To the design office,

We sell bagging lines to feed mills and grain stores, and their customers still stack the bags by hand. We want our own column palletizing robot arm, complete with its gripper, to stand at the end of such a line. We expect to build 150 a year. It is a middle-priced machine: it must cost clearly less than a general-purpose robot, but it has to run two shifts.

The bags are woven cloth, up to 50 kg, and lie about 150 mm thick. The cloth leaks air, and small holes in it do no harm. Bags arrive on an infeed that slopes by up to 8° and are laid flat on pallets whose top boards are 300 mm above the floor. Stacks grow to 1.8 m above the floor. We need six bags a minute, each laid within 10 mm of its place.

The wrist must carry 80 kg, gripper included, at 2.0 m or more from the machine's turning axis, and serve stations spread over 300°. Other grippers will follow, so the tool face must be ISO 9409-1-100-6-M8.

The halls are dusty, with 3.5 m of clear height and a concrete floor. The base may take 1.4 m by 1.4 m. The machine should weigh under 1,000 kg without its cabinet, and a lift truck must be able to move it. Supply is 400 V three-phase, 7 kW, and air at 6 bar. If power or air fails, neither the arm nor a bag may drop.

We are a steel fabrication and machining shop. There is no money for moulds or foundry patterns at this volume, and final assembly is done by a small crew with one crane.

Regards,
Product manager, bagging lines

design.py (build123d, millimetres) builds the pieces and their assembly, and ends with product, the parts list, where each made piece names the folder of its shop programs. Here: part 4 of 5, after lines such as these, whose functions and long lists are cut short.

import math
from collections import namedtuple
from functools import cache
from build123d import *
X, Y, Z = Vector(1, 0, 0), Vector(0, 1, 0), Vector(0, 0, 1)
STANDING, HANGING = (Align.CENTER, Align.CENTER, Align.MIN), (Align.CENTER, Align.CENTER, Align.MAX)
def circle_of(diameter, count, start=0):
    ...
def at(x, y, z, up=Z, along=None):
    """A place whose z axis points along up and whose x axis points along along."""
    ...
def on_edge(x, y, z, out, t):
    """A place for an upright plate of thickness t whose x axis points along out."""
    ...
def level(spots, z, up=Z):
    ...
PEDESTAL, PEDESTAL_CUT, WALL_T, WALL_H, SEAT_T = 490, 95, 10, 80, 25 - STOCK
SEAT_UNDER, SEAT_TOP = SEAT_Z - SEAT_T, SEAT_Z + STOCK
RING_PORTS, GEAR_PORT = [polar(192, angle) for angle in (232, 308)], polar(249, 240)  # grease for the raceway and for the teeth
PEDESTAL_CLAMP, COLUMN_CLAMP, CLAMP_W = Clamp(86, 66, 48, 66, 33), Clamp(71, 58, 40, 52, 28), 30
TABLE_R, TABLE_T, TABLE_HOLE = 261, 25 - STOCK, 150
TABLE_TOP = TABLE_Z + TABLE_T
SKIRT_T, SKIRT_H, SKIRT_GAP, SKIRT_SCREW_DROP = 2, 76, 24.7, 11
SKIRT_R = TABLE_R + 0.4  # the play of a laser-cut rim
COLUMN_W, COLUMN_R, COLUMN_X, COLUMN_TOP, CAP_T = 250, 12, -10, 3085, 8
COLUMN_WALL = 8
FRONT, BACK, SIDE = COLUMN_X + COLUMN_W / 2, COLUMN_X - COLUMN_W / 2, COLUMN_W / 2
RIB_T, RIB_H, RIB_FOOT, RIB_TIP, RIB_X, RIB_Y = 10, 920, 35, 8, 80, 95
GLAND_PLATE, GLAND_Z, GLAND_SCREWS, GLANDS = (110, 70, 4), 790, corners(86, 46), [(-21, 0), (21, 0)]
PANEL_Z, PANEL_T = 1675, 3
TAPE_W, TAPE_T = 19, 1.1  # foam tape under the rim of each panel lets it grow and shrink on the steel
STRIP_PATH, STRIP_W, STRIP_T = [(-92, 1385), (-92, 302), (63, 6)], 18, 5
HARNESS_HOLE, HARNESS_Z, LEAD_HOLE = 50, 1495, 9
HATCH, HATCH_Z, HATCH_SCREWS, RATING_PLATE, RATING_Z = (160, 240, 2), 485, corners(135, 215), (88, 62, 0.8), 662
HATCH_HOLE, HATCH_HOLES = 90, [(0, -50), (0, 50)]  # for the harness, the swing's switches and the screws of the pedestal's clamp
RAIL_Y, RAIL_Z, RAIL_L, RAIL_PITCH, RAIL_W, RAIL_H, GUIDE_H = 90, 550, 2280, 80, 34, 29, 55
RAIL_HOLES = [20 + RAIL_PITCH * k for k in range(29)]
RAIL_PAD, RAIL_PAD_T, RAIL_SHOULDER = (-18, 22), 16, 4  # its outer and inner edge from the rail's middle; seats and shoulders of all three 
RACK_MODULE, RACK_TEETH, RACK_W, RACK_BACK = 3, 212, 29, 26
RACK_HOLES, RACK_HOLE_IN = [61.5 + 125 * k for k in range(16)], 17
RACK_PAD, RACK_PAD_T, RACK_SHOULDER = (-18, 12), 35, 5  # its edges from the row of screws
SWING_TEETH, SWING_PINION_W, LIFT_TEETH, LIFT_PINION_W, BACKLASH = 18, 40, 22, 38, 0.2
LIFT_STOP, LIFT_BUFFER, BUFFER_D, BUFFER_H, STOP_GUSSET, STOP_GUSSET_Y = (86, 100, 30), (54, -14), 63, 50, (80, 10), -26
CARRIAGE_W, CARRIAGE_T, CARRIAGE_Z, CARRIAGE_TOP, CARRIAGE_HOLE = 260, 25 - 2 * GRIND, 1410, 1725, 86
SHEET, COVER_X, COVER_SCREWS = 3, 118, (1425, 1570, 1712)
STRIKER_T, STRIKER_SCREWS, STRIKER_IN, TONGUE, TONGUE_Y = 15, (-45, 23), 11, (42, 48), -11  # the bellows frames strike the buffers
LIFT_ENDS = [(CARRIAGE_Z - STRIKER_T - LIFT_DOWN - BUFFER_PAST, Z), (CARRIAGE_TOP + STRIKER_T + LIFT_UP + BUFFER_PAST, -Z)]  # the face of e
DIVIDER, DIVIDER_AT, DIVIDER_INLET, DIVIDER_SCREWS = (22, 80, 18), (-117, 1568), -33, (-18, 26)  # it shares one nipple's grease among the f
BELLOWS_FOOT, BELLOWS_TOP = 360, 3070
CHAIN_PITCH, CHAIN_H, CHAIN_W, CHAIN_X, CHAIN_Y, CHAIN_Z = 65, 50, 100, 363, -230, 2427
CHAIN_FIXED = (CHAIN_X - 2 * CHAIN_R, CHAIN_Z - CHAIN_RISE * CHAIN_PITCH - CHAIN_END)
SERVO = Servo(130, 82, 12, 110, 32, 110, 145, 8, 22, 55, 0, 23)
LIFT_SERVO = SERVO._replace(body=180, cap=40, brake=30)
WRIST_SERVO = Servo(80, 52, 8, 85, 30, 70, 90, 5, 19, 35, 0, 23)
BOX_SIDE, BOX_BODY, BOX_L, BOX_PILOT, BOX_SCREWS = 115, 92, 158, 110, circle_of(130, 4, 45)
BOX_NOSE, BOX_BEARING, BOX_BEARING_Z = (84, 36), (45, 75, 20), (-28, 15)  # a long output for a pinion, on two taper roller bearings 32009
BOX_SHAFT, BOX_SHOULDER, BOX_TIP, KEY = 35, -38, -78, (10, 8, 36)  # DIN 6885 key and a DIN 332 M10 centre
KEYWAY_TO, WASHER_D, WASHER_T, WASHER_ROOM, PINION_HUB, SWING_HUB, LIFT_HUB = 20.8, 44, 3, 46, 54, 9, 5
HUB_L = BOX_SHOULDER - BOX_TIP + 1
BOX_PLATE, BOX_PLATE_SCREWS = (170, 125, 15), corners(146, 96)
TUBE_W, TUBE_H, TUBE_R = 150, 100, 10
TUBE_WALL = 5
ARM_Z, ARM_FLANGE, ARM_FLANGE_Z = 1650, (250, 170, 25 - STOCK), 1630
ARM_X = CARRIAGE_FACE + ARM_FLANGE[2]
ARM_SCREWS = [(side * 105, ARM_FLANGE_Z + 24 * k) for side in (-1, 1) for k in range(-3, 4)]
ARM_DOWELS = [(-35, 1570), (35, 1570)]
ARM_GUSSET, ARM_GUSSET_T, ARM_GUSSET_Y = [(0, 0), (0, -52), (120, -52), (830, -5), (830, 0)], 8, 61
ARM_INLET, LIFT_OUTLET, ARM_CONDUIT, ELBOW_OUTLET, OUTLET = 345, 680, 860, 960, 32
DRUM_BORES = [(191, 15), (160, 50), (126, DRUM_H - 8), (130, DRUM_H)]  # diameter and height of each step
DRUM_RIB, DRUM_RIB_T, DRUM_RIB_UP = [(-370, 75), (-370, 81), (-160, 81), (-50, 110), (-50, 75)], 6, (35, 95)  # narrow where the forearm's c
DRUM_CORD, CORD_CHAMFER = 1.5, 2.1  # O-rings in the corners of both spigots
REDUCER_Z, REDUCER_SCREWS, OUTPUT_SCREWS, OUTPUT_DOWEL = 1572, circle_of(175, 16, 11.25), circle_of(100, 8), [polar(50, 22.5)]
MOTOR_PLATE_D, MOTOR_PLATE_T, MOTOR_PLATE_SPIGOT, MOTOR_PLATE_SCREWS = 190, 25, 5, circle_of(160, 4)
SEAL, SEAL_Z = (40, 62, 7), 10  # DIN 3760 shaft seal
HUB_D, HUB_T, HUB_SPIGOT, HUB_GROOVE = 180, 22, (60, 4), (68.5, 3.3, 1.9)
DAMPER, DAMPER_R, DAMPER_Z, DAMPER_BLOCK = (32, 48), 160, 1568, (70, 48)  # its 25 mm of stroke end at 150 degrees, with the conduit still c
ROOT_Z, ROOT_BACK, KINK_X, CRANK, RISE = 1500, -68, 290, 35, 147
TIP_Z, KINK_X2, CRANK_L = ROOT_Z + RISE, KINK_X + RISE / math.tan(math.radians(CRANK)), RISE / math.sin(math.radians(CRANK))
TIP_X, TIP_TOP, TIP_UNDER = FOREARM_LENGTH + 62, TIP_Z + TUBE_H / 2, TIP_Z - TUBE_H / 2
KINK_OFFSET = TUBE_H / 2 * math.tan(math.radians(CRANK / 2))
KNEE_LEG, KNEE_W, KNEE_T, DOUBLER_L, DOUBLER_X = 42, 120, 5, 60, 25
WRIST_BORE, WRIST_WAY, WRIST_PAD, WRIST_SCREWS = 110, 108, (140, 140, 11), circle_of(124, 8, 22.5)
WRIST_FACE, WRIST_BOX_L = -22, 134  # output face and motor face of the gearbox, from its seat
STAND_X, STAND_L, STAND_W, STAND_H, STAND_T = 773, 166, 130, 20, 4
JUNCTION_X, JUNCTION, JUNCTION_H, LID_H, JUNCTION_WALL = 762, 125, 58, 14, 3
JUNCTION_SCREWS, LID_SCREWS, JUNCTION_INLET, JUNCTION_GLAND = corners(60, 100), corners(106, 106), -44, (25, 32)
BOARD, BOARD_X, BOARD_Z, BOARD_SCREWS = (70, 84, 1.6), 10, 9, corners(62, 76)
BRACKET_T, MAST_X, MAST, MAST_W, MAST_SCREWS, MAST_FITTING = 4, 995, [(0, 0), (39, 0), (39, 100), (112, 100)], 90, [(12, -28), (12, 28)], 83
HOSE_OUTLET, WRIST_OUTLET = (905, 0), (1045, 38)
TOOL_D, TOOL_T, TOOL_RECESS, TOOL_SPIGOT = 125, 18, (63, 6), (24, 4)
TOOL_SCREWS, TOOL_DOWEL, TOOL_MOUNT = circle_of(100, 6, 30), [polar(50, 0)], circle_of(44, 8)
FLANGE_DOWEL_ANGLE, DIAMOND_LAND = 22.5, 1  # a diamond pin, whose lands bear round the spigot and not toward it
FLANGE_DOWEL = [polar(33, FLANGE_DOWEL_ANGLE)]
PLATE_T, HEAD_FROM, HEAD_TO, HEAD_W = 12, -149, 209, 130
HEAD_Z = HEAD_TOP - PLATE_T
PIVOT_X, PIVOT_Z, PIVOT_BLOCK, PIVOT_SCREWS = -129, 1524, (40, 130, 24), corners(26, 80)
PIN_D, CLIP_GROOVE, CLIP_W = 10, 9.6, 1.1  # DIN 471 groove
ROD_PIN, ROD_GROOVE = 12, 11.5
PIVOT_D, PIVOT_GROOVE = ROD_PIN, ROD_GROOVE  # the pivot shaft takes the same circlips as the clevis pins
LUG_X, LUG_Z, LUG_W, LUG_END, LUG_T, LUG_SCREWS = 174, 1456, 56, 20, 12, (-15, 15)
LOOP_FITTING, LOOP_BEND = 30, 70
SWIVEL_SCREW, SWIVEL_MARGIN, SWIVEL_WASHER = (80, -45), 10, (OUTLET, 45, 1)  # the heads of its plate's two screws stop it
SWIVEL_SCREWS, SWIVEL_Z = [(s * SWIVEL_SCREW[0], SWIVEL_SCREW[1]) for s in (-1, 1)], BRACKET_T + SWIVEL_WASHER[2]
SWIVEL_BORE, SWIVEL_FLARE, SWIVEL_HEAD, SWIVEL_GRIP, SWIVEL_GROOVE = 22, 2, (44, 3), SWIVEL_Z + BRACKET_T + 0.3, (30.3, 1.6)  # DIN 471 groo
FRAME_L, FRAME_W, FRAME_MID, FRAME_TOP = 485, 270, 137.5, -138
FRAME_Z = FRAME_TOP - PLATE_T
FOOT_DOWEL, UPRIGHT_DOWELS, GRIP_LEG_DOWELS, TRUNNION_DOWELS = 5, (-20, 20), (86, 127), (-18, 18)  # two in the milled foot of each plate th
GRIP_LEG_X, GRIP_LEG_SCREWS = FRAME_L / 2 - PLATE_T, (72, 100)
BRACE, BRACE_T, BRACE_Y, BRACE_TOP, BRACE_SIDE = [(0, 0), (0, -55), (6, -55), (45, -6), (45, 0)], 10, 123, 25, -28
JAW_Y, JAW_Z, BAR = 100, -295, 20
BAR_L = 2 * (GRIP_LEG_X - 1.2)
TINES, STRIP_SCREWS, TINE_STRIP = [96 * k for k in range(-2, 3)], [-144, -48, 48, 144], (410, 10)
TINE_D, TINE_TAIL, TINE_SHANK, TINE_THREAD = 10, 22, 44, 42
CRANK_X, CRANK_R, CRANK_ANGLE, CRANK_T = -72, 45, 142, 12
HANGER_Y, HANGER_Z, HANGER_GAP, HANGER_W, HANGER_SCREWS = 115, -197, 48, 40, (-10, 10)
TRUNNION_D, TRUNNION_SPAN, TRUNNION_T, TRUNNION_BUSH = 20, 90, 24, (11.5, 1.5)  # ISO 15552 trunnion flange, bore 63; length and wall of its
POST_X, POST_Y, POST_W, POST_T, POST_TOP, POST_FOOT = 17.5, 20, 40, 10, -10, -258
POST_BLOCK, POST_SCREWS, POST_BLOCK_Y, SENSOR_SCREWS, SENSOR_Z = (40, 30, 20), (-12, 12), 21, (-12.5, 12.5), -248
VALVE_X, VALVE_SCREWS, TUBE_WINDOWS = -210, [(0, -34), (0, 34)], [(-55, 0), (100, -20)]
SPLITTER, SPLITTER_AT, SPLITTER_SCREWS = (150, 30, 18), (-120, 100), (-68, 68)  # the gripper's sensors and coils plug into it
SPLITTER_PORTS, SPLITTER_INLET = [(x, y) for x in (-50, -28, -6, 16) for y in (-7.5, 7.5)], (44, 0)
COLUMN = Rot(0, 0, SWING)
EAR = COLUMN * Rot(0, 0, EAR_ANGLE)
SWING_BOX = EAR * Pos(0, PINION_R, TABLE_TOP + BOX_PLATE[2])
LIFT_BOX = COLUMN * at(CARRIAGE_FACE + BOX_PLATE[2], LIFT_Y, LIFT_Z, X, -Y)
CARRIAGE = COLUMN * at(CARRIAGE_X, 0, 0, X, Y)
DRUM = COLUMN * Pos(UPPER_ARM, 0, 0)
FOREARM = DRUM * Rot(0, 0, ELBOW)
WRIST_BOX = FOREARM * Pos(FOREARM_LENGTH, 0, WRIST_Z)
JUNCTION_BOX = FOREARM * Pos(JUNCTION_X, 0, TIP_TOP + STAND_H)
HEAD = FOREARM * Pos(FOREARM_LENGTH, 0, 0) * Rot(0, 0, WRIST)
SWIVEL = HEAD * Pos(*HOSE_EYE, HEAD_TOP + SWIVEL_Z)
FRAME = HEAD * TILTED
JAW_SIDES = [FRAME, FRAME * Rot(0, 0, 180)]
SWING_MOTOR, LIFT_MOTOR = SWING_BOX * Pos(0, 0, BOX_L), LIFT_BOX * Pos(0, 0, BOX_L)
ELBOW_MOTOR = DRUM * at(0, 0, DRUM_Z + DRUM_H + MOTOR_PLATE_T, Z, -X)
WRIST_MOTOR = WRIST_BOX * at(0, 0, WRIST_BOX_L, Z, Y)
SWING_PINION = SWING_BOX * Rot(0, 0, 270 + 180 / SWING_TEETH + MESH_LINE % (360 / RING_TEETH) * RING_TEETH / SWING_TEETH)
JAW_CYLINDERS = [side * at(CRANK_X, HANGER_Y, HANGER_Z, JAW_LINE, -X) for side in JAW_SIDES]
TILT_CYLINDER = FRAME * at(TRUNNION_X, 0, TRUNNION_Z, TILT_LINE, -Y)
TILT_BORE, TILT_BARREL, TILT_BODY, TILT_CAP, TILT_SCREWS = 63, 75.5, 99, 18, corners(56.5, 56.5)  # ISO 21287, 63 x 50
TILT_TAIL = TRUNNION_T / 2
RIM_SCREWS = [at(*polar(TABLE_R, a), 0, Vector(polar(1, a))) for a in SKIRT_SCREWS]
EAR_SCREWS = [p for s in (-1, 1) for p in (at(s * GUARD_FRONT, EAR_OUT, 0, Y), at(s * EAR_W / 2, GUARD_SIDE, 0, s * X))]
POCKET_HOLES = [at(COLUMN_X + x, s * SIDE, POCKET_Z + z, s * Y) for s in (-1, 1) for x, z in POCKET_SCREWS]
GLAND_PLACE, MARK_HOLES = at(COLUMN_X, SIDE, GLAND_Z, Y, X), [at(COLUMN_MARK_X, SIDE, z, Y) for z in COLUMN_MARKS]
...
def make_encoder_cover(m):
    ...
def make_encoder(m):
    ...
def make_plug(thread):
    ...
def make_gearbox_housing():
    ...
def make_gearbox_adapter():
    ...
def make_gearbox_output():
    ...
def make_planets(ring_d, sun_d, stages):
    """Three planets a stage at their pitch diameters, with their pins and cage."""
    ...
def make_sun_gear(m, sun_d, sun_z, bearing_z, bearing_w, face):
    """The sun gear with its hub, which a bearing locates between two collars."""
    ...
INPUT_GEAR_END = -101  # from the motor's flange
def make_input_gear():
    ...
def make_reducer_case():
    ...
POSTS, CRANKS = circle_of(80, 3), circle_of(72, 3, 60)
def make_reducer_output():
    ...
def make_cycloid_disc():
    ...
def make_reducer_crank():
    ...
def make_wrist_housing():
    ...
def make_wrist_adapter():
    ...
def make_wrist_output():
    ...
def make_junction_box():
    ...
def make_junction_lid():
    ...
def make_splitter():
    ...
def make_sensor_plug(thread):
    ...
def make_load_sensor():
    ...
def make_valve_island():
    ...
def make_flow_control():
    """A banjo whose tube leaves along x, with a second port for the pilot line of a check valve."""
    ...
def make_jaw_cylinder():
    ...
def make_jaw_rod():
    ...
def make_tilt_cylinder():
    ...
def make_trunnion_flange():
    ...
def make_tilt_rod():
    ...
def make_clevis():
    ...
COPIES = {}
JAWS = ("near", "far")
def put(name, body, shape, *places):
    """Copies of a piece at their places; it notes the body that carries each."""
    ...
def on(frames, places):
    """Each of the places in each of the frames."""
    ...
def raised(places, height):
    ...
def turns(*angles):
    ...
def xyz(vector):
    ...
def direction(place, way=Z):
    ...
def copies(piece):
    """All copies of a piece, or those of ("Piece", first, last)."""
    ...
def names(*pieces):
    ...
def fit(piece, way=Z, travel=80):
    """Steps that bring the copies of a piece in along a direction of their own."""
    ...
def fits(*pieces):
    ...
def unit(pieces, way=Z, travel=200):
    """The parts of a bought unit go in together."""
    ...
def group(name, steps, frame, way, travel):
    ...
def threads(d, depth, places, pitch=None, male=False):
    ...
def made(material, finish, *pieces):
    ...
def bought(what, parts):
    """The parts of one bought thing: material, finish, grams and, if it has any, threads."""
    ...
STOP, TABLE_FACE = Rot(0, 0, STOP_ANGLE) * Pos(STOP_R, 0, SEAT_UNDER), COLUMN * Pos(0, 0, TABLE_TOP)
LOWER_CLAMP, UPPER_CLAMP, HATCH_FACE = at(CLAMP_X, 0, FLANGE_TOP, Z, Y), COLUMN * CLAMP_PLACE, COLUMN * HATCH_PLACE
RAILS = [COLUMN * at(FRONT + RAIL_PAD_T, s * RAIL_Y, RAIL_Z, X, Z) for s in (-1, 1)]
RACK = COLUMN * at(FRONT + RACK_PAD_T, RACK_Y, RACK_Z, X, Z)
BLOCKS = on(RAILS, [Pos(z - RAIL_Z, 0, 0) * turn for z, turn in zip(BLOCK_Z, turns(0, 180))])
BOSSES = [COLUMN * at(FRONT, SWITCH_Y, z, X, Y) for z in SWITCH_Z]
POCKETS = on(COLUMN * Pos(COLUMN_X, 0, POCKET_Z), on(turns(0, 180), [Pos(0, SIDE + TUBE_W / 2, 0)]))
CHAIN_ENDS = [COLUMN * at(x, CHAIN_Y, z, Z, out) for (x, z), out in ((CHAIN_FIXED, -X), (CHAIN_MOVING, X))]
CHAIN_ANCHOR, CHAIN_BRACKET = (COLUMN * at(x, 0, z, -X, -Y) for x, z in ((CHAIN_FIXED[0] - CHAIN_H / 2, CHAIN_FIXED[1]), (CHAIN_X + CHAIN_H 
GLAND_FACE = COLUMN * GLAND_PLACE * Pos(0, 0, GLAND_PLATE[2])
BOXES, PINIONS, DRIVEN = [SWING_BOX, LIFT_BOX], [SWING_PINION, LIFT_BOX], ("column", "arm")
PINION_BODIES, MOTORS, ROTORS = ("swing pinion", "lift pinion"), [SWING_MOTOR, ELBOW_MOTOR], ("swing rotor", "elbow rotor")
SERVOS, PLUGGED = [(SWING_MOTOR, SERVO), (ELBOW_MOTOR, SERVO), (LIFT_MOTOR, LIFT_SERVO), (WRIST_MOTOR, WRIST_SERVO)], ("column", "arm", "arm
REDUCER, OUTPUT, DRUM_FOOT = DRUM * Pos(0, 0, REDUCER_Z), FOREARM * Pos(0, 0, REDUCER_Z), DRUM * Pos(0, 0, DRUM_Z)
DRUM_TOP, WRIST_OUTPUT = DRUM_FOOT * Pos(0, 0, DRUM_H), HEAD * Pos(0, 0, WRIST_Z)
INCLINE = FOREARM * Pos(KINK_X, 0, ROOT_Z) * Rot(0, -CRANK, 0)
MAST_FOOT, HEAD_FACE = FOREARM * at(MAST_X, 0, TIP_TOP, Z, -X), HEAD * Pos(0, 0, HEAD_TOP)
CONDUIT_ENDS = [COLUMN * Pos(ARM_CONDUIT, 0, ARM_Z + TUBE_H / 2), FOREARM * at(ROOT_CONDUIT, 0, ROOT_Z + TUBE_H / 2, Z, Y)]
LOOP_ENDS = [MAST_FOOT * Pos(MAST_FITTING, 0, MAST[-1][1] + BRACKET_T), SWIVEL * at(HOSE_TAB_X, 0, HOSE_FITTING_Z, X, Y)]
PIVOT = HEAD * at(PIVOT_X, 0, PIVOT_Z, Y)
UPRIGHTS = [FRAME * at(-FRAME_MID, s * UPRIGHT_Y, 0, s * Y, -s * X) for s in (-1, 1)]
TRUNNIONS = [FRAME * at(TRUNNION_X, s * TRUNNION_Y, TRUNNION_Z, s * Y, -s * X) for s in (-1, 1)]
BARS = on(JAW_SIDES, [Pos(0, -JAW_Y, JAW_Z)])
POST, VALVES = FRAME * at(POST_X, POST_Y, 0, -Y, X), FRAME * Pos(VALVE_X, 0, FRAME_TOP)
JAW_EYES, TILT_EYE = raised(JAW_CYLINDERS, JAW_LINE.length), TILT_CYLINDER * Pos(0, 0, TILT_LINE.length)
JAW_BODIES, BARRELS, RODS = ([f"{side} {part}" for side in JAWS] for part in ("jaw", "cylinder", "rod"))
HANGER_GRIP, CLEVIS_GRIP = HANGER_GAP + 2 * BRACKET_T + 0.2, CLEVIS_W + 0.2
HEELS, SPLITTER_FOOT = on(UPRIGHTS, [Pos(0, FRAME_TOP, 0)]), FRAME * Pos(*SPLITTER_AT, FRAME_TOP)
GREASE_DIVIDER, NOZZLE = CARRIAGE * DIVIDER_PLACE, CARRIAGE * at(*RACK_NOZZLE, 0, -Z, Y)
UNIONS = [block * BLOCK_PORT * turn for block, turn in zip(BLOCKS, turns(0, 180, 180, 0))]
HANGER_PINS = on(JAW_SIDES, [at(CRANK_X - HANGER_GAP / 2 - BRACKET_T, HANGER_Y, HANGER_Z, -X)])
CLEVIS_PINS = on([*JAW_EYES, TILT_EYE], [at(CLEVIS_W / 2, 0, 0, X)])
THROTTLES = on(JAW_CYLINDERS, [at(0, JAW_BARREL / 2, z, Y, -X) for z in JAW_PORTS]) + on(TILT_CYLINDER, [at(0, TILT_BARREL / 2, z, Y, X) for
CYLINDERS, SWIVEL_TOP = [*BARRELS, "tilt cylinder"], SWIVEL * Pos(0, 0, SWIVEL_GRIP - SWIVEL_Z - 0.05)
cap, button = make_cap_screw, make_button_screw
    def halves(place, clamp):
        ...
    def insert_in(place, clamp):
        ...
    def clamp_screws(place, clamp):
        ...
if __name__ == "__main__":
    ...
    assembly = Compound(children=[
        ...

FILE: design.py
        *put("Skirt screw", "column", button(5, 10), *on(EAR * Pos(0, 0, TABLE_TOP - SKIRT_SCREW_DROP), raised(RIM_SCREWS, SKIRT_R - TABLE_R + SKIRT_T) + raised(EAR_SCREWS, SKIRT_T))),  # Skirt screw
        *put("Column tube", "column", make_column_tube(), COLUMN),  # Column tube
        *put("Column cap", "column", make_column_cap(), COLUMN * Pos(COLUMN_X, 0, COLUMN_TOP - CAP_T)),  # Column cap
        *put("Column rib", "column", make_column_rib(), *on(COLUMN, [on_edge(x, y, TABLE_TOP, out, RIB_T) for s in (-1, 1) for x, y, out in ((-RIB_X, s * SIDE, s * Y), (RIB_X, s * SIDE, s * Y), (BACK, s * RIB_Y, -X))])),  # Column rib
        *put("Rail pad", "column", make_rail_pad(), *raised([RAILS[0] * at(RAIL_L, 0, 0, Z, -X), RAILS[1]], -RAIL_PAD_T)),  # Rail pad
        *put("Rail", "column", make_rail(), *RAILS),  # Rail
        *put("Rail screw", "column", cap(8, 30), *on(RAILS, [Pos(x, 0, RAIL_H - 12) for x in RAIL_HOLES])),  # Rail screw
        *put("Rack pad", "column", make_rack_pad(), RACK * Pos(0, -RACK_HOLE_IN, -RACK_PAD_T)),  # Rack pad
        *put("Rack", "column", make_rack(), RACK),  # Rack
        *put("Rack screw", "column", cap(8, 35), *[RACK * Pos(x, -RACK_HOLE_IN, RACK_W - 9) for x in RACK_HOLES]),  # Rack screw
        *put("Lift stop", "column", make_lift_stop(), *[COLUMN * Pos(FRONT, 0, z - up.Z * (BUFFER_H + LIFT_STOP[2] / 2) - LIFT_STOP[2] / 2) for z, up in LIFT_ENDS]),  # Lift stop
        *put("Stop gusset", "column", make_stop_gusset(), *[COLUMN * at(FRONT, STOP_GUSSET_Y, z - up.Z * (BUFFER_H + LIFT_STOP[2]), up.cross(X), X) * Pos(0, 0, -STOP_GUSSET[1] / 2) for z, up in LIFT_ENDS]),  # Stop gusset
        *put("Switch boss", "column", make_switch_boss(), *BOSSES),  # Switch boss
        *put("Lift buffer", "column", make_buffer(BUFFER_D, BUFFER_H, 10, 28), *[COLUMN * at(FRONT + LIFT_BUFFER[0], LIFT_BUFFER[1], z - up.Z * BUFFER_H, up) for z, up in LIFT_ENDS]),  # Lift buffer
        *put("Fork pocket", "column", make_fork_pocket(), *POCKETS),  # Fork pocket
        *put("Pocket screw", "column", cap(8, 16), *on(COLUMN, raised(POCKET_HOLES, TUBE_WALL))),  # Pocket screw
        *put("Gland plate", "column", make_gland_plate(), COLUMN * GLAND_PLACE),  # Gland plate
        *put("Gland plate screw", "column", cap(5, 12), *on(GLAND_FACE, level(GLAND_SCREWS, 0))),  # Gland plate screw
        *put("Hatch cover", "column", make_hatch_cover(), HATCH_FACE),  # Hatch cover
        *put("Hatch screw", "column", button(5, 10), *on(HATCH_FACE, level(HATCH_SCREWS, HATCH[2]))),  # Hatch screw
        *put("Column screw", "column", cap(6, 8), *on(COLUMN, MARK_HOLES)),  # Column screw
        *put("Rating plate", "column", make_rating_plate(), COLUMN * at(BACK, 0, RATING_Z, -X, Y)),  # Rating plate
        *put("Column clamp", "column", make_clamp_half(COLUMN_CLAMP), *halves(UPPER_CLAMP, COLUMN_CLAMP)),  # Column clamp
        *put("Column clamp insert", "column", make_clamp_insert(COLUMN_CLAMP), insert_in(UPPER_CLAMP, COLUMN_CLAMP)),  # Column clamp insert
        *put("Column clamp screw", "column", cap(6, 65), *clamp_screws(UPPER_CLAMP, COLUMN_CLAMP)),  # Column clamp screw
        *put("Cable gland", ("column", "forearm"), make_fitting(16, 8, 20, 18, 22, 10.5), *on(GLAND_FACE, level(GLANDS, 0)), *on(JUNCTION_BOX, [at(JUNCTION / 2, *JUNCTION_GLAND, X), at(JUNCTION_INLET, 0, JUNCTION_WALL)])),  # Cable gland
        *put("Panel tape", "column", make_panel_tape(), *[COLUMN * at(0, y, PANEL_Z, -Y, X) for y in (-SIDE, SIDE + TAPE_T)]),  # Panel tape
        *put("Side panel", "column", make_side_panel(), *[COLUMN * at(0, y, PANEL_Z, -Y, X) for y in (-SIDE - TAPE_T, SIDE + TAPE_T + PANEL_T)]),  # Side panel
        *put("Light strip", "column", make_light_strip(), *[COLUMN * at(0, y, PANEL_Z, -Y, X) for y in (-SIDE, SIDE + STRIP_T)]),  # Light strip
        *put("Column grommet", "column", make_grommet(HARNESS_HOLE, COLUMN_WALL), COLUMN * at(CHAIN_FIXED[0], -SIDE, HARNESS_Z, -Y)),  # Column grommet
        *put("Chain anchor", "column", make_chain_anchor(), CHAIN_ANCHOR),  # Chain anchor
        *put("Cable chain", "column", make_cable_chain(), COLUMN * Pos(0, CHAIN_Y, 0)),  # Cable chain
        *put("Chain end", DRIVEN, make_chain_end(), *CHAIN_ENDS),  # Chain end
        *put("Chain screw", DRIVEN, button(6, 16), *on(CHAIN_ENDS, on(CHAIN_HOLES, [at(0, 0, -7, -Z)]))),  # Chain screw
        *put("Bellows holder", "column", make_bellows_holder(), COLUMN * Pos(FRONT, 0, BELLOWS_FOOT - SHEET), COLUMN * at(FRONT, 0, BELLOWS_TOP + SHEET, -Z, X)),  # Bellows holder
        *put("Holder screw", "column", button(6, 12), *on(COLUMN, raised(HOLDER_HOLES, SHEET))),  # Holder screw
        *put("Lower bellows", "column", make_lower_bellows(), COLUMN * Pos(0, 0, BELLOWS_FOOT)),  # Lower bellows
        *put("Upper bellows", "arm", make_upper_bellows(), COLUMN * Pos(0, 0, CARRIAGE_TOP + STRIKER_T)),  # Upper bellows

        *put("Gearbox plate", DRIVEN, make_gearbox_plate(), *raised(BOXES, -BOX_PLATE[2])),  # Gearbox plate
        *put("Gearbox plate screw", DRIVEN, cap(10, 30), *on(BOXES, level(BOX_PLATE_SCREWS, 0))),  # Gearbox plate screw
        *put("Gearbox screw", DRIVEN, cap(8, 20), *on(BOXES, level(BOX_SCREWS, 9 - BOX_PLATE[2], -Z))),  # Gearbox screw
        *put("Gearbox housing", DRIVEN, make_gearbox_housing(), *BOXES),  # Gearbox housing
        *put("Gearbox adapter", DRIVEN, make_gearbox_adapter(), *BOXES),  # Gearbox adapter
        *put("Gearbox seal", DRIVEN, make_lip_seal(*BOX_BEARING[:2], 7), *on(BOXES, [at(0, 0, 7 - BOX_NOSE[1], -Z)])),  # Gearbox seal
        *put("Gearbox bearing", DRIVEN, make_ring(*BOX_BEARING), *on(BOXES, [Pos(0, 0, z) for z in BOX_BEARING_Z])),  # Gearbox bearing
        *put("Gearbox input bearing", DRIVEN, make_ring(40, 62, 12), *raised(BOXES, BOX_BODY + 4)),  # Gearbox input bearing
        *put("Gearbox output", PINION_BODIES, make_gearbox_output(), *PINIONS),  # Gearbox output
        *put("Swing planets", "swing pinion", make_planets(96, 18, 2), SWING_PINION * Pos(0, 0, 45)),  # Swing planets
        *put("Lift planets", "lift pinion", make_planets(96, 11, 1), LIFT_BOX * Pos(0, 0, 45)),  # Lift planets
        *put("Swing sun gear", "swing rotor", make_sun_gear(SERVO, 18, 46, BOX_BODY + 4, 12, BOX_L), SWING_BOX),  # Swing sun gear
        *put("Lift sun gear", "lift rotor", make_sun_gear(SERVO, 11, 46, BOX_BODY + 4, 12, BOX_L), LIFT_BOX),  # Lift sun gear
        *put("Pinion key", PINION_BODIES, make_key(), *PINIONS),  # Pinion key
        *put("Swing pinion", "swing pinion", make_swing_pinion(), SWING_PINION * Pos(0, 0, BOX_SHOULDER - SWING_HUB - SWING_PINION_W)),  # Swing pinion
        *put("Lift pinion", "lift pinion", make_lift_pinion(), LIFT_BOX * Pos(0, 0, BOX_SHOULDER - LIFT_HUB - LIFT_PINION_W)),  # Lift pinion
        *put("End washer", PINION_BODIES, make_end_washer(), *raised(PINIONS, BOX_SHOULDER - HUB_L - WASHER_T)),  # End washer
        *put("End screw", PINION_BODIES, button(10, 20), *on(PINIONS, [at(0, 0, BOX_SHOULDER - HUB_L - WASHER_T, -Z)])),  # End screw

        *put("Servo housing", DRIVEN, make_servo_housing(SERVO), *MOTORS),  # Servo housing
        *put("Servo stator", DRIVEN, make_servo_stator(SERVO), *raised(MOTORS, servo_stack(SERVO)[0])),  # Servo stator
        *put("Servo rotor", ROTORS, make_servo_rotor(SERVO), *MOTORS),  # Servo rotor
        *put("Servo bearing", DRIVEN, make_ring(*servo_bearing_size(SERVO)), *on(MOTORS, servo_bearings(SERVO))),  # Servo bearing
        *put("Servo encoder", DRIVEN, make_encoder(SERVO), *raised(MOTORS, SERVO.body)),  # Servo encoder
        *put("Servo cover", DRIVEN, make_encoder_cover(SERVO), *raised(MOTORS, SERVO.body)),  # Servo cover
        *put("Lift servo housing", "arm", make_servo_housing(LIFT_SERVO), LIFT_MOTOR),  # Lift servo housing
        *put("Lift servo stator", "arm", make_servo_stator(LIFT_SERVO), LIFT_MOTOR * Pos(0, 0, servo_stack(LIFT_SERVO)[0])),  # Lift servo stator
        *put("Lift servo rotor", "lift rotor", make_servo_rotor(LIFT_SERVO), LIFT_MOTOR),  # Lift servo rotor
        *put("Lift servo bearing", "arm", make_ring(*servo_bearing_size(LIFT_SERVO)), *on(LIFT_MOTOR, servo_bearings(LIFT_SERVO))),  # Lift servo bearing
        *put("Lift servo brake", "arm", make_ring(LIFT_SERVO.shaft + 4, LIFT_SERVO.side - 20, LIFT_SERVO.brake), LIFT_MOTOR * Pos(0, 0, sum(servo_stack(LIFT_SERVO)) + 4)),  # Lift servo brake
        *put("Lift servo encoder", "arm", make_encoder(LIFT_SERVO), LIFT_MOTOR * Pos(0, 0, LIFT_SERVO.body)),  # Lift servo encoder
        *put("Lift servo cover", "arm", make_encoder_cover(LIFT_SERVO), LIFT_MOTOR * Pos(0, 0, LIFT_SERVO.body)),  # Lift servo cover
        *put("Motor screw", ("column", "arm", "arm"), cap(8, 25), *on([*MOTORS, LIFT_MOTOR], level(circle_of(SERVO.circle, 4, 45), SERVO.flange))),  # Motor screw
        *put("Power plug", PLUGGED, make_plug(SERVO.socket), *[motor * servo_sockets(m)[0] for motor, m in SERVOS]),  # Power plug
        *put("Signal plug", PLUGGED, make_plug(17), *[motor * servo_sockets(m)[1] for motor, m in SERVOS]),  # Signal plug

        *put("Rail block", "arm", make_rail_block(), *BLOCKS),  # Rail block
        *put("Grease union", "arm", make_grease_union(12), *UNIONS),  # Grease union
        *put("Grease divider", "arm", make_grease_divider(), GREASE_DIVIDER),  # Grease divider
        *put("Divider screw", "arm", cap(5, 25), *[GREASE_DIVIDER * Pos(0, y, DIVIDER[2]) for y in DIVIDER_SCREWS]),  # Divider screw
        *put("Rack nozzle", "arm", make_grease_union(24), NOZZLE),  # Rack nozzle
        *put("Carriage plate", "arm", make_carriage_plate(), CARRIAGE),  # Carriage plate
        *put("Block screw", "arm", cap(8, 25), *on(CARRIAGE, level(GUIDE_SCREWS, CARRIAGE_T - 9))),  # Block screw
        *put("Carriage cover", "arm", make_carriage_cover(), *[COLUMN * at(0, y, 0, -Y, X) for y in (-CARRIAGE_W / 2, CARRIAGE_W / 2 + SHEET)]),  # Carriage cover
        *put("Bellows frame", "arm", make_bellows_frame(), *[COLUMN * Pos(0, 0, z) for z in (CARRIAGE_Z - STRIKER_T, CARRIAGE_TOP)]),  # Bellows frame
        *put("Striker screw", "arm", cap(8, 30), *on(CARRIAGE, raised(FRAME_HOLES, STRIKER_T))),  # Striker screw
        *put("Cover screw", "arm", button(5, 10), *on(CARRIAGE, raised(COVER_HOLES, SHEET))),  # Cover screw
        *put("Arm dowel", "arm", make_pin(10, 32), *on(CARRIAGE, level(ARM_DOWELS, 8))),  # Arm dowel
        *put("Arm flange", "arm", make_arm_flange(), CARRIAGE * Pos(0, 0, CARRIAGE_T)),  # Arm flange
        *put("Arm screw", "arm", cap(10, 40), *on(CARRIAGE, level(ARM_SCREWS, CARRIAGE_T + ARM_FLANGE[2]))),  # Arm screw
        *put("Arm tube", "arm", make_arm_tube(), COLUMN * Pos(0, 0, ARM_Z)),  # Arm tube
        *put("Arm gusset", "arm", make_arm_gusset(), *[COLUMN * on_edge(ARM_X, s * ARM_GUSSET_Y, ARM_Z - TUBE_H / 2, X, ARM_GUSSET_T) for s in (-1, 1)]),  # Arm gusset
        *put("Chain bracket", "arm", make_chain_bracket(), CHAIN_BRACKET),  # Chain bracket
        *put("Inlet grommet", "arm", make_grommet(HARNESS_HOLE, TUBE_WALL), COLUMN * at(ARM_INLET, -TUBE_W / 2, ARM_Z, -Y)),  # Inlet grommet
        *put("Outlet grommet", ("arm", "forearm"), make_grommet(OUTLET, TUBE_WALL), COLUMN * at(LIFT_OUTLET, 0, ARM_Z - TUBE_H / 2, -Z), COLUMN * Pos(ELBOW_OUTLET, 0, ARM_Z + TUBE_H / 2), *on(FOREARM, level([HOSE_OUTLET, WRIST_OUTLET], TIP_TOP))),  # Outlet grommet
        *put("Elbow conduit fitting", ("arm", "forearm"), make_fitting(36, 10, 46, 45, 40, 30), *CONDUIT_ENDS),  # Elbow conduit fitting
        *put("Elbow drum", "arm", make_elbow_drum(), DRUM_FOOT),  # Elbow drum
        *put("Drum rib", "arm", make_drum_rib(), *[DRUM_FOOT * at(0, 0, z, up, X) * Pos(0, 0, -DRUM_RIB_T / 2) for z in DRUM_RIB_UP for up in (Z, -Z)]),  # Drum rib
        *put("Drum screw", "arm", cap(6, 8), *on(DRUM_FOOT, [*DRUM_HOLES, GREASE_OUTLET])),  # Drum screw
        *put("Grease nipple", ("column", "column", "column", "arm", "forearm"), make_grease_nipple(), *on(TABLE_FACE, level([*RING_PORTS, GEAR_PORT], 0)), CARRIAGE * CARRIAGE_PORT, OUTPUT * at(0, 0, -HUB_T, -Z)),  # Grease nipple
        *put("Damper block", "arm", make_damper_block(), DRUM * Pos(0, 0, DAMPER_BLOCK_Z)),  # Damper block
        *put("Elbow damper", "arm", make_buffer(*DAMPER, 10, 10), *on(DRUM, DAMPERS)),  # Elbow damper
        *put("Case O-ring", "arm", make_o_ring(DRUM_BORES[1][0], DRUM_CORD), DRUM_FOOT * Pos(0, 0, DRUM_BORES[0][1] + 0.55)),  # Case O-ring
        *put("Plate O-ring", "arm", make_o_ring(DRUM_BORES[-1][0], DRUM_CORD), DRUM_TOP * Pos(0, 0, -0.55)),  # Plate O-ring
        *put("Reducer case", "arm", make_reducer_case(), REDUCER),  # Reducer case
        *put("Reducer seal", "arm", make_lip_seal(116, 132, 5), REDUCER * at(0, 0, 8, -Z)),  # Reducer seal
        *put("Reducer bearing", "arm", make_ring(116, 144, 14), *[REDUCER * Pos(0, 0, z) for z in (8, 46)]),  # Reducer bearing
        *put("Reducer screw", "arm", cap(8, 30), *on(REDUCER, level(REDUCER_SCREWS, 14, -Z))),  # Reducer screw
        *put("Reducer input gear", "elbow rotor", make_input_gear(), ELBOW_MOTOR),  # Reducer input gear
        *put("Input gear screw", "elbow rotor", cap(6, 60), ELBOW_MOTOR * at(0, 0, INPUT_GEAR_END, -Z)),  # Input gear screw
        *put("Motor plate", "arm", make_motor_plate(), DRUM_TOP),  # Motor plate
        *put("Shaft seal", "arm", make_lip_seal(*SEAL), DRUM_TOP * Pos(0, 0, SEAL_Z)),  # Shaft seal
        *put("Motor plate screw", "arm", cap(8, 40), *on(DRUM_TOP, level(MOTOR_PLATE_SCREWS, MOTOR_PLATE_T))),  # Motor plate screw

        *put("Reducer output", "forearm", make_reducer_output(), OUTPUT),  # Reducer output
        *put("Cycloid disc", "forearm", make_cycloid_disc(), *[OUTPUT * Pos(0, 0, z) for z in (23, 34.5)]),  # Cycloid disc
        *put("Reducer crank", "forearm", make_reducer_crank(), *on(OUTPUT, level(CRANKS, 0))),  # Reducer crank
        *put("Hub O-ring", "forearm", make_o_ring(66, 2.5), OUTPUT * Pos(0, 0, -HUB_GROOVE[2] / 2)),  # Hub O-ring
        *put("Hub dowel", "forearm", make_pin(8, 32), *on(OUTPUT, level(OUTPUT_DOWEL, -HUB_T))),  # Hub dowel
        *put("Elbow hub", "forearm", make_elbow_hub(), OUTPUT * Pos(0, 0, -HUB_T)),  # Elbow hub
        *put("Elbow lug", "forearm", make_elbow_lug(), OUTPUT * Pos(0, 0, -HUB_T)),  # Elbow lug
        *put("Hub screw", "forearm", cap(10, 45), *on(OUTPUT, level(OUTPUT_SCREWS, -HUB_T - TUBE_WALL, -Z))),  # Hub screw
        *put("Root tube", "forearm", make_root_tube(), FOREARM * Pos(0, 0, ROOT_Z)),  # Root tube
        *put("Crank tube", "forearm", make_crank_tube(), INCLINE),  # Crank tube
        *put("Wrist tube", "forearm", make_wrist_tube(), FOREARM * Pos(0, 0, TIP_Z)),  # Wrist tube
        *put("Forearm nose", "forearm", make_forearm_nose(), FOREARM * at(ROOT_BACK, 0, ROOT_Z, -X, Y), FOREARM * at(TIP_X, 0, TIP_Z, X, Y)),  # Forearm nose
        *put("Knee plate", "forearm", make_knee_plate(), FOREARM * Pos(KINK_X - KINK_OFFSET, 0, ROOT_Z + TUBE_H / 2), FOREARM * at(KINK_X2 + KINK_OFFSET, 0, TIP_UNDER, -Z, -X)),  # Knee plate
        *put("Crank doubler", "forearm", make_crank_doubler(), INCLINE * at(DOUBLER_X, 0, -TUBE_H / 2, -Z, X)),  # Crank doubler
        *put("Wrist pad", "forearm", make_wrist_pad(), WRIST_BOX),  # Wrist pad
        *put("Box stand", "forearm", make_box_stand(), FOREARM * at(STAND_X, 0, TIP_TOP + STAND_H, -Z, X)),  # Box stand
        *put("Stand rib", "forearm", make_stand_rib(), FOREARM * on_edge(STAND_X, 0, TIP_TOP + (STAND_H - STAND_T) / 2, Y, SHEET)),  # Stand rib
        *put("Box grommet", "forearm", make_grommet(14, TUBE_WALL), FOREARM * at(JUNCTION_X + JUNCTION_INLET, 0, TIP_TOP - TUBE_WALL, -Z)),  # Box grommet
        *put("Junction box", "forearm", make_junction_box(), JUNCTION_BOX),  # Junction box
        *put("Box screw", "forearm", cap(4, 8), *on(JUNCTION_BOX, level(JUNCTION_SCREWS, JUNCTION_WALL))),  # Box screw
        *put("Terminal board", "forearm", make_terminal_board(), JUNCTION_BOX * Pos(BOARD_X, 0, BOARD_Z)),  # Terminal board
        *put("Board screw", "forearm", cap(3, 8), *on(JUNCTION_BOX * Pos(BOARD_X, 0, BOARD_Z), level(BOARD_SCREWS, BOARD[2]))),  # Board screw
        *put("Junction lid", "forearm", make_junction_lid(), JUNCTION_BOX * Pos(0, 0, JUNCTION_H)),  # Junction lid
        *put("Lid screw", "forearm", cap(4, 16), *on(JUNCTION_BOX, level(LID_SCREWS, JUNCTION_H + LID_H - 6))),  # Lid screw
        *put("Conduit mast", "forearm", make_conduit_mast(), MAST_FOOT),  # Conduit mast
        *put("Mast screw", "forearm", cap(5, 10), *on(MAST_FOOT, level(MAST_SCREWS, BRACKET_T))),  # Mast screw
        *put("Wrist conduit fitting", ("forearm", "swivel"), make_fitting(25, 8, 30, 30, LOOP_FITTING, 19), *LOOP_ENDS),  # Wrist conduit fitting
        *put("Wrist housing", "forearm", make_wrist_housing(), WRIST_BOX),  # Wrist housing
        *put("Wrist adapter", "forearm", make_wrist_adapter(), WRIST_BOX),  # Wrist adapter
        *put("Wrist seal", "forearm", make_lip_seal(80, 88, 6), WRIST_BOX * at(0, 0, -11, -Z)),  # Wrist seal
        *put("Wrist bearing", "forearm", make_ring(60, 88, 13), *[WRIST_BOX * Pos(0, 0, z) for z in (-9, 14)]),  # Wrist bearing
        *put("Wrist input bearing", "forearm", make_ring(40, 52, 7), WRIST_BOX * Pos(0, 0, 95)),  # Wrist input bearing
        *put("Wrist sun gear", "wrist rotor", make_sun_gear(WRIST_SERVO, 14, 39, 95, 7, WRIST_BOX_L), WRIST_MOTOR * Pos(0, 0, -WRIST_BOX_L)),  # Wrist sun gear
        *put("Wrist screw", "forearm", cap(6, 16), *on(WRIST_BOX, level(WRIST_SCREWS, -8, -Z))),  # Wrist screw
        *put("Wrist servo housing", "forearm", make_servo_housing(WRIST_SERVO), WRIST_MOTOR),  # Wrist servo housing
        *put("Wrist servo stator", "forearm", make_servo_stator(WRIST_SERVO), WRIST_MOTOR * Pos(0, 0, servo_stack(WRIST_SERVO)[0])),  # Wrist servo stator
        *put("Wrist servo rotor", "wrist rotor", make_servo_rotor(WRIST_SERVO), WRIST_MOTOR),  # Wrist servo rotor
        *put("Wrist servo bearing", "forearm", make_ring(*servo_bearing_size(WRIST_SERVO)), *on(WRIST_MOTOR, servo_bearings(WRIST_SERVO))),  # Wrist servo bearing
        *put("Wrist servo encoder", "forearm", make_encoder(WRIST_SERVO), WRIST_MOTOR * Pos(0, 0, WRIST_SERVO.body)),  # Wrist servo encoder
        *put("Wrist servo cover", "forearm", make_encoder_cover(WRIST_SERVO), WRIST_MOTOR * Pos(0, 0, WRIST_SERVO.body)),  # Wrist servo cover
        *put("Wrist motor screw", "forearm", cap(5, 16), *on(WRIST_MOTOR, level(circle_of(WRIST_SERVO.circle, 4, 45), WRIST_SERVO.flange))),  # Wrist motor screw

        *put("Wrist output", "head", make_wrist_output(), WRIST_OUTPUT),  # Wrist output
        *put("Wrist planets", "head", make_planets(88, 14, 2), WRIST_OUTPUT * Pos(0, 0, 38)),  # Wrist planets
        *put("Tool flange", "head", make_tool_flange(), HEAD_FACE),  # Tool flange

        *put("Flange dowel", "head", make_diamond_pin(6, 12), *on(on(HEAD_FACE, level(FLANGE_DOWEL, TOOL_T - 6)), turns(FLANGE_DOWEL_ANGLE))),  # Flange dowel
        *put("Tool flange screw", "head", cap(6, 16), *on(HEAD_FACE, level(TOOL_MOUNT, TOOL_RECESS[1] + 6, -Z))),  # Tool flange screw
        *put("Head dowel", "head", make_pin(8, 20), *on(HEAD_FACE, level(TOOL_DOWEL, -10))),  # Head dowel
        *put("Centring disc", "head", make_centring_disc(), HEAD_FACE),  # Centring disc
        *put("Head plate", "head", make_head_plate(), HEAD * Pos(0, 0, HEAD_Z)),  # Head plate
        *put("Head screw", "head", cap(8, 25), *on(HEAD, level(TOOL_SCREWS, HEAD_Z, -Z))),  # Head screw
        *put("Pivot block", "head", make_pivot_block(), HEAD * Pos(PIVOT_X, 0, HEAD_Z)),  # Pivot block
        *put("Pivot block screw", "head", cap(6, 25), *on(HEAD_FACE * Pos(PIVOT_X, 0, 0), level(PIVOT_SCREWS, 0))),  # Pivot block screw
        *put("Pivot shaft", "head", make_pivot_shaft(), PIVOT),  # Pivot shaft
        *put("Pivot set screw", "head", make_pin(6, 8, HANGING), HEAD * at(PIVOT_X, 0, PIVOT_Z - PIVOT_D / 2 - 8, -Z)),  # Pivot set screw
        *put("Pivot circlip", "head", make_circlip(PIVOT_GROOVE), *raised(UPRIGHTS, PLATE_T + 0.05)),  # Pivot circlip
        *put("Tilt lug", "head", make_tilt_lug(), HEAD * on_edge(LUG_X, 0, LUG_Z, X, LUG_T)),  # Tilt lug
        *put("Lug screw", "head", cap(6, 25), *[HEAD_FACE * Pos(LUG_X + x, 0, 0) for x in LUG_SCREWS]),  # Lug screw
        *put("Swivel plate", "head", make_swivel_plate(), HEAD_FACE),  # Swivel plate
        *put("Swivel screw", "head", cap(6, 16), *on(HEAD_FACE, level(SWIVEL_SCREWS, BRACKET_T))),  # Swivel screw
        *put("Swivel washer", "head", make_ring(*SWIVEL_WASHER), SWIVEL * Pos(0, 0, -SWIVEL_WASHER[2])),  # Swivel washer
        *put("Swivel bush", "head", make_swivel_bush(), SWIVEL_TOP),  # Swivel bush
        *put("Swivel circlip", "head", make_circlip(SWIVEL_GROOVE[0], 1.5, 3.6, 5.2), SWIVEL_TOP * Pos(0, 0, -SWIVEL_GRIP - 1.55)),  # Swivel circlip
        *put("Hose bracket", "swivel", make_hose_bracket(), SWIVEL),  # Hose bracket

        *put("Frame plate", "frame", make_frame_plate(), FRAME * Pos(0, 0, FRAME_Z)),  # Frame plate
        *put("Upright", "frame", make_upright(), *UPRIGHTS),  # Upright
        *put("Upright heel", "frame", make_upright_heel(), *HEELS),  # Upright heel
        *put("Heel screw", "frame", cap(5, 35), *on(HEELS, HEEL_SCREW_SEATS)),  # Heel screw
        *put("Foot dowel", "frame", make_pin(FOOT_DOWEL, 16), *on(FRAME, level(DOWELS_UP, FRAME_TOP - 8) + level(DOWELS_DOWN, FRAME_Z + 8, -Z))),  # Foot dowel
        *put("Pivot bush", "frame", make_bush(PIVOT_D, PLATE_T), *on(UPRIGHTS, [at(0, 0, 0, -Z)])),  # Pivot bush
        *put("Upright screw", "frame", cap(6, 25), *on(FRAME, level(UPRIGHT_HOLES, FRAME_Z, -Z))),  # Upright screw
        *put("Gripper leg", "frame", make_gripper_leg(), *on(JAW_SIDES, [at(x, 0, 0, X, Y) for x in (-GRIP_LEG_X - PLATE_T, GRIP_LEG_X)])),  # Gripper leg
        *put("Leg screw", "frame", cap(6, 25), *on(FRAME, level(LEG_HOLES, FRAME_TOP))),  # Leg screw
        *put("Leg brace", "frame", make_leg_brace(), *on(JAW_SIDES, [on_edge(s * GRIP_LEG_X, BRACE_Y, FRAME_Z, -s * X, BRACE_T) for s in (-1, 1)])),  # Leg brace
        *put("Brace screw", "frame", cap(5, 20), *on(FRAME, level(BRACE_HOLES, FRAME_TOP)), *on(JAW_SIDES, [at(s * FRAME_L / 2, BRACE_Y, FRAME_Z + BRACE_SIDE, s * X) for s in (-1, 1)])),  # Brace screw
        *put("Jaw bush", "frame", make_bush(PIN_D, PLATE_T), *on(BARS, [at(s * GRIP_LEG_X, 0, 0, -s * X) for s in (-1, 1)])),  # Jaw bush
        *put("Trunnion block", "frame", make_trunnion_block(), *TRUNNIONS),  # Trunnion block
        *put("Trunnion bush", "frame", make_bush(TRUNNION_D, *TRUNNION_BUSH), *on(TRUNNIONS, [at(0, 0, 0, -Z)])),  # Trunnion bush
        *put("Trunnion screw", "frame", cap(6, 25), *on(FRAME, level(TRUNNION_HOLES, FRAME_TOP))),  # Trunnion screw
        *put("Cylinder hanger", "frame", make_cylinder_hanger(), *on(JAW_SIDES, [at(CRANK_X, HANGER_Y, FRAME_Z, -Z, X)])),  # Cylinder hanger
        *put("Hanger screw", "frame", cap(6, 14), *on(FRAME, level(HANGER_HOLES, FRAME_Z - BRACKET_T, -Z))),  # Hanger screw
        *put("Hanger pin", "frame", make_clevis_pin(PIN_D, CLIP_GROOVE, HANGER_GRIP), *HANGER_PINS),  # Hanger pin
        *put("Hanger circlip", "frame", make_circlip(CLIP_GROOVE), *raised(HANGER_PINS, -HANGER_GRIP - 1.05)),  # Hanger circlip
        *put("Post block", "frame", make_post_block(), FRAME * Pos(POST_X, POST_Y + POST_T, FRAME_TOP)),  # Post block
        *put("Post block screw", "frame", cap(6, 30), *on(FRAME, level(POST_HOLES, FRAME_TOP + POST_BLOCK[2]))),  # Post block screw
        *put("Sensor post", "frame", make_sensor_post(), POST * Pos(0, 0, -POST_T)),  # Sensor post
        *put("Post screw", "frame", cap(5, 20), *[POST * Pos(x, FRAME_TOP + POST_BLOCK[2] / 2, 0) for x in POST_SCREWS]),  # Post screw
        *put("Load sensor", "frame", make_load_sensor(), POST * Pos(0, SENSOR_Z, 0)),  # Load sensor
        *put("Sensor screw", "frame", cap(3, 20), *[POST * Pos(x, SENSOR_Z, 12) for x in SENSOR_SCREWS]),  # Sensor screw
        *put("Valve island", "frame", make_valve_island(), VALVES),  # Valve island
        *put("Valve screw", "frame", cap(5, 35), *on(VALVES, level(VALVE_SCREWS, 24))),  # Valve screw
        *put("Splitter box", "frame", make_splitter(), SPLITTER_FOOT),  # Splitter box
        *put("Splitter screw", "frame", cap(4, 25), *[SPLITTER_FOOT * Pos(x, 0, SPLITTER[2]) for x in SPLITTER_SCREWS]),  # Splitter screw
        *put("Sensor plug", "frame", make_sensor_plug(8), *on(SPLITTER_FOOT, level(SPLITTER_PORTS, SPLITTER[2]))),  # Sensor plug
        *put("Gripper plug", "frame", make_sensor_plug(12), SPLITTER_FOOT * Pos(*SPLITTER_INLET, SPLITTER[2])),  # Gripper plug

        *put("Tilt cylinder", "tilt cylinder", make_tilt_cylinder(), TILT_CYLINDER),  # Tilt cylinder
        *put("Trunnion flange", "tilt cylinder", make_trunnion_flange(), TILT_CYLINDER),  # Trunnion flange
        *put("Trunnion flange screw", "tilt cylinder", cap(8, 30), *on(TILT_CYLINDER, level(TILT_SCREWS, 9 - TILT_TAIL, -Z))),  # Trunnion flange screw
        *put("Tilt rod", "tilt rod", make_tilt_rod(), TILT_CYLINDER),  # Tilt rod
        *put("Jaw cylinder", BARRELS, make_jaw_cylinder(), *JAW_CYLINDERS),  # Jaw cylinder
        *put("Jaw rod", RODS, make_jaw_rod(), *JAW_CYLINDERS),  # Jaw rod
        *put("Rod clevis", [*RODS, "tilt rod"], make_clevis(), *JAW_EYES, TILT_EYE),  # Rod clevis
        *put("Clevis pin", [*RODS, "tilt rod"], make_clevis_pin(ROD_PIN, ROD_GROOVE, CLEVIS_GRIP), *CLEVIS_PINS),  # Clevis pin
        *put("Clevis circlip", [*RODS, "tilt rod"], make_circlip(ROD_GROOVE), *raised(CLEVIS_PINS, -CLEVIS_GRIP - 1.05)),  # Clevis circlip
        *put("Check valve", CYLINDERS, make_flow_control(), *THROTTLES[0::2]),  # Check valve
        *put("Flow control", CYLINDERS, make_flow_control(), *THROTTLES[1::2]),  # Flow control
        *put("Jaw bar", JAW_BODIES, make_jaw_bar(), *BARS),  # Jaw bar
        *put("Jaw pivot screw", JAW_BODIES, make_shoulder_screw(), *on(BARS, [at(s * (BAR_L / 2 + 16), 0, 0, s * X) for s in (-1, 1)])),  # Jaw pivot screw
        *put("Tine strip", JAW_BODIES, make_tine_strip(), *on(BARS, [at(0, BAR / 2, 0, Y, X)])),  # Tine strip
        *put("Strip screw", JAW_BODIES, cap(5, 30), *on(BARS, [at(x, -BAR / 2, 0, -Y) for x in STRIP_SCREWS])),  # Strip screw
        *put("Tine", JAW_BODIES, make_tine(), *on(BARS, [at(x, 0, 0, Z, Y) for x in TINES])),  # Tine
        *put("Tine nut", JAW_BODIES, make_nut(TINE_D), *on(BARS, [at(x, -BAR / 2, 0, -Y) for x in TINES])),  # Tine nut
        *put("Jaw crank", JAW_BODIES, make_jaw_crank(), *on(BARS, [on_edge(CRANK_X, 0, 0, Y, CRANK_T)])),  # Jaw crank
        *put("Crank screw", JAW_BODIES, cap(6, 25), *on(BARS, [at(CRANK_X, -BAR, 0, -Y)])),  # Crank screw
    ])

    STEEL, ALUMINIUM, NYLON, RUBBER = "steel C45", "aluminium 6061-T6", "PA6", "rubber NBR"
    YELLOW, WHITE, BLACK, BRIGHT, DARK, ZINC = "#f0a010 paint", "#eceef0 paint", "#1c1c1e paint", "steel", "blackened steel", "zinc steel"
    BLACK_PLASTIC, BLACK_RUBBER, ALU = "#18181a plastic", "black rubber", "aluminium"

    def servo(name, rating, m, finish, grams):
        parts = {"housing": (ALUMINIUM, finish), "stator": ("electrical steel M270-35A", "copper"), "rotor": (STEEL, BRIGHT), "bearing": ("bearing steel 100Cr6", BRIGHT),
                 "encoder": ("PBT-GF30", "green plastic"), "cover": (ALUMINIUM, finish), "brake": (STEEL, DARK)}
        found = bought(f"AC servo motor, {m.side} flange, {rating}, 17-bit multi-turn absolute encoder, thermal protector", {f"{name} {part}": (*data, g) for (part, data), g in zip(parts.items(), grams)})
        for part, d, socket, z in zip(("housing", "cover"), (m.socket, 17), servo_sockets(m), (0, -m.body)):
            found[f"{name} {part}"]["threads"] = threads(d, 10, [Pos(0, 0, z) * socket * Pos(0, 0, 10)], 1, male=True)
        return found

    def servo_parts(name, k=1):
        parts = [(f"{name} {part}", k) for part in ("housing", "stator", "rotor", "encoder", "cover", "brake") if f"{name} {part}" in COPIES]
        return [*parts, (f"{name} bearing", 2 * k - 1, 2 * k)]

    def pinion_drive(axis, k, motor, motor_screws, plug):
        box = [(f"Gearbox {part}", k) for part in ("housing", "adapter", "seal", "input bearing", "output")] + [("Gearbox bearing", 2 * k - 1, 2 * k), f"{axis} planets", f"{axis} sun gear"]
        four = (4 * k - 3, 4 * k)
        # The pinion lies in its nest at 180 C. The gearbox sinks into it by its own weight and rests on the shaft's shoulder until it has cooled, so no force goes through its bearings.
        steps = (fit(f"{axis} pinion") + group(f"{axis.lower()} gearbox", unit(box) + fit(("Pinion key", k), X, 20), BOXES[k - 1], Z, 80) + fit(("End washer", k), -Z) + fit(("End screw", k))
                 + fit(("Gearbox plate", k), -Z, 120) + fit(("Gearbox screw", *four)) + unit(motor) + fit(("Motor screw", *motor_screws), Z, 230))
        return group(f"{axis.lower()} drive", steps, BOXES[k - 1], Z, 300) + fit(("Gearbox plate screw", *four)) + fits(("Power plug", plug), ("Signal plug", plug))

    def jaw(k):
        steps = (fit(("Jaw bar", k)) + fit(("Tine strip", k)) + fit(("Strip screw", 4 * k - 3, 4 * k)) + fit(("Tine", 5 * k - 4, 5 * k), X) + fit(("Tine nut", 5 * k - 4, 5 * k))
                 + fit(("Jaw crank", k), -X) + fit(("Crank screw", k)))
        return group(f"{JAWS[k - 1]} jaw", steps, BARS[k - 1], -Z, 150) + fit(("Jaw pivot screw", 2 * k - 1, 2 * k)) + fit(("Clevis pin", k), Z, 45) + fit(("Clevis circlip", k), -Z, 10)

    def jaw_cylinder(k):
        steps = unit([("Jaw cylinder", k), ("Jaw rod", k)]) + fit(("Rod clevis", k)) + fits(("Check valve", k), ("Flow control", k))
        return group(f"{JAWS[k - 1]} cylinder", steps, FRAME, -Z, 250) + fit(("Hanger pin", k), Z, 68) + fit(("Hanger circlip", k), -Z, 10)

    def upright(k):
        return group(f"upright {k}", fit(("Upright", k)) + fit(("Pivot bush", k), Z, 20) + fit(("Upright heel", k), -Z) + fit(("Heel screw", 2 * k - 1, 2 * k)), UPRIGHTS[k - 1], Z, 30)

    def earthing(k):
        return [(f"Earth {part}", k) for part in ("lug", "lock washer", "screw")]

    def from_the_front(piece):
        """The three under the lower lift stop come in sideways."""
        return [{"put": names((piece, 1, 3)), "path": [[0, 0, 60], direction(COLUMN, 200 * X)]}, *fit((piece, 4, 12))]

    def by_the_hatch(piece):
        """Up the column, across to the hatch's lower hole, and out."""
        hole = (COLUMN * Pos(BACK + 70, 0, HATCH_Z + HATCH_HOLES[0][1])).position
        return [{"put": [copy.name], "path": [xyz(Z * gap.Z), [*xyz(gap)[:2], 0], direction(COLUMN, -150 * X)]} for copy in copies(piece) for gap in [hole - copy.middle]]

    def by_the_hand_hole(*parts):
        """Up into the bore of the ring seat, across, down to the pedestal's hand hole, and out."""
        return [{"put": [copy.name], "path": [[0, 0, SEAT_UNDER - copy.middle.Z], [-60, 0, 0], [0, 0, -WALL_H / 2], [0, PEDESTAL, 0]]} for part in parts for copy in copies(part)]

    pieces = {
        **made("mild steel S235", YELLOW, "Deck", "Long rib", "Cross rib", "Leg plate", "Leg gusset", "Foot", "Arm flange", "Arm tube", "Arm gusset", "Chain bracket", "Elbow drum", "Drum rib",
               "Elbow hub", "Root tube", "Crank tube", "Wrist tube", "Forearm nose", "Knee plate", "Crank doubler", "Wrist pad", "Box stand", "Stand rib", "Damper block", "Elbow lug"),
        **made("mild steel S235", WHITE, "Pedestal flange", "Pedestal wall", "Socket wall", "Service wall", "Corner wall", "Ring seat", "Turntable", "Skirt", "Ear guard", "Guard floor", "Column tube", "Column cap", "Column rib",
               "Rail pad", "Rack pad", "Lift stop", "Stop gusset", "Switch boss", "Fork pocket", "Gland plate", "Chain anchor", "Switch cam", "Hatch cover", "Service cover"),
        **made("mild steel S235", BLACK, "Carriage cover", "Bellows frame", "Bellows holder", "Conduit mast", "Hose bracket", "Swivel plate"),
        **made("mild steel S235", DARK, "Gearbox plate", "Carriage plate", "End washer", "Jack block"),
        **made("mild steel S235", ZINC, "Jaw bar", "Tine strip", "Jaw crank"),
        **made("structural steel S355", DARK, "Swing stop"),
        **made("structural steel S355", ZINC, "Cylinder hanger"),
        **made("alloy steel 42CrMo4", ZINC, "Tine"),
        **made(STEEL, DARK, "Motor plate", "Pivot shaft", "Centring disc"),
        **made(STEEL, ZINC, "Tool flange"),
        **made("case-hardening steel 16MnCr5", BRIGHT, "Swing pinion", "Lift pinion"),
        **made(ALUMINIUM, ALU, "Head plate", "Pivot block", "Tilt lug", "Frame plate", "Upright", "Upright heel", "Gripper leg", "Leg brace", "Trunnion block", "Post block", "Sensor post"),
        **made("acrylic", "#c9a878 plastic", "Side panel"),  # in its protective paper
        **made("acetal (POM)", BLACK_PLASTIC, "Swivel bush"),
        **made("FR4", "green plastic", "Terminal board"),
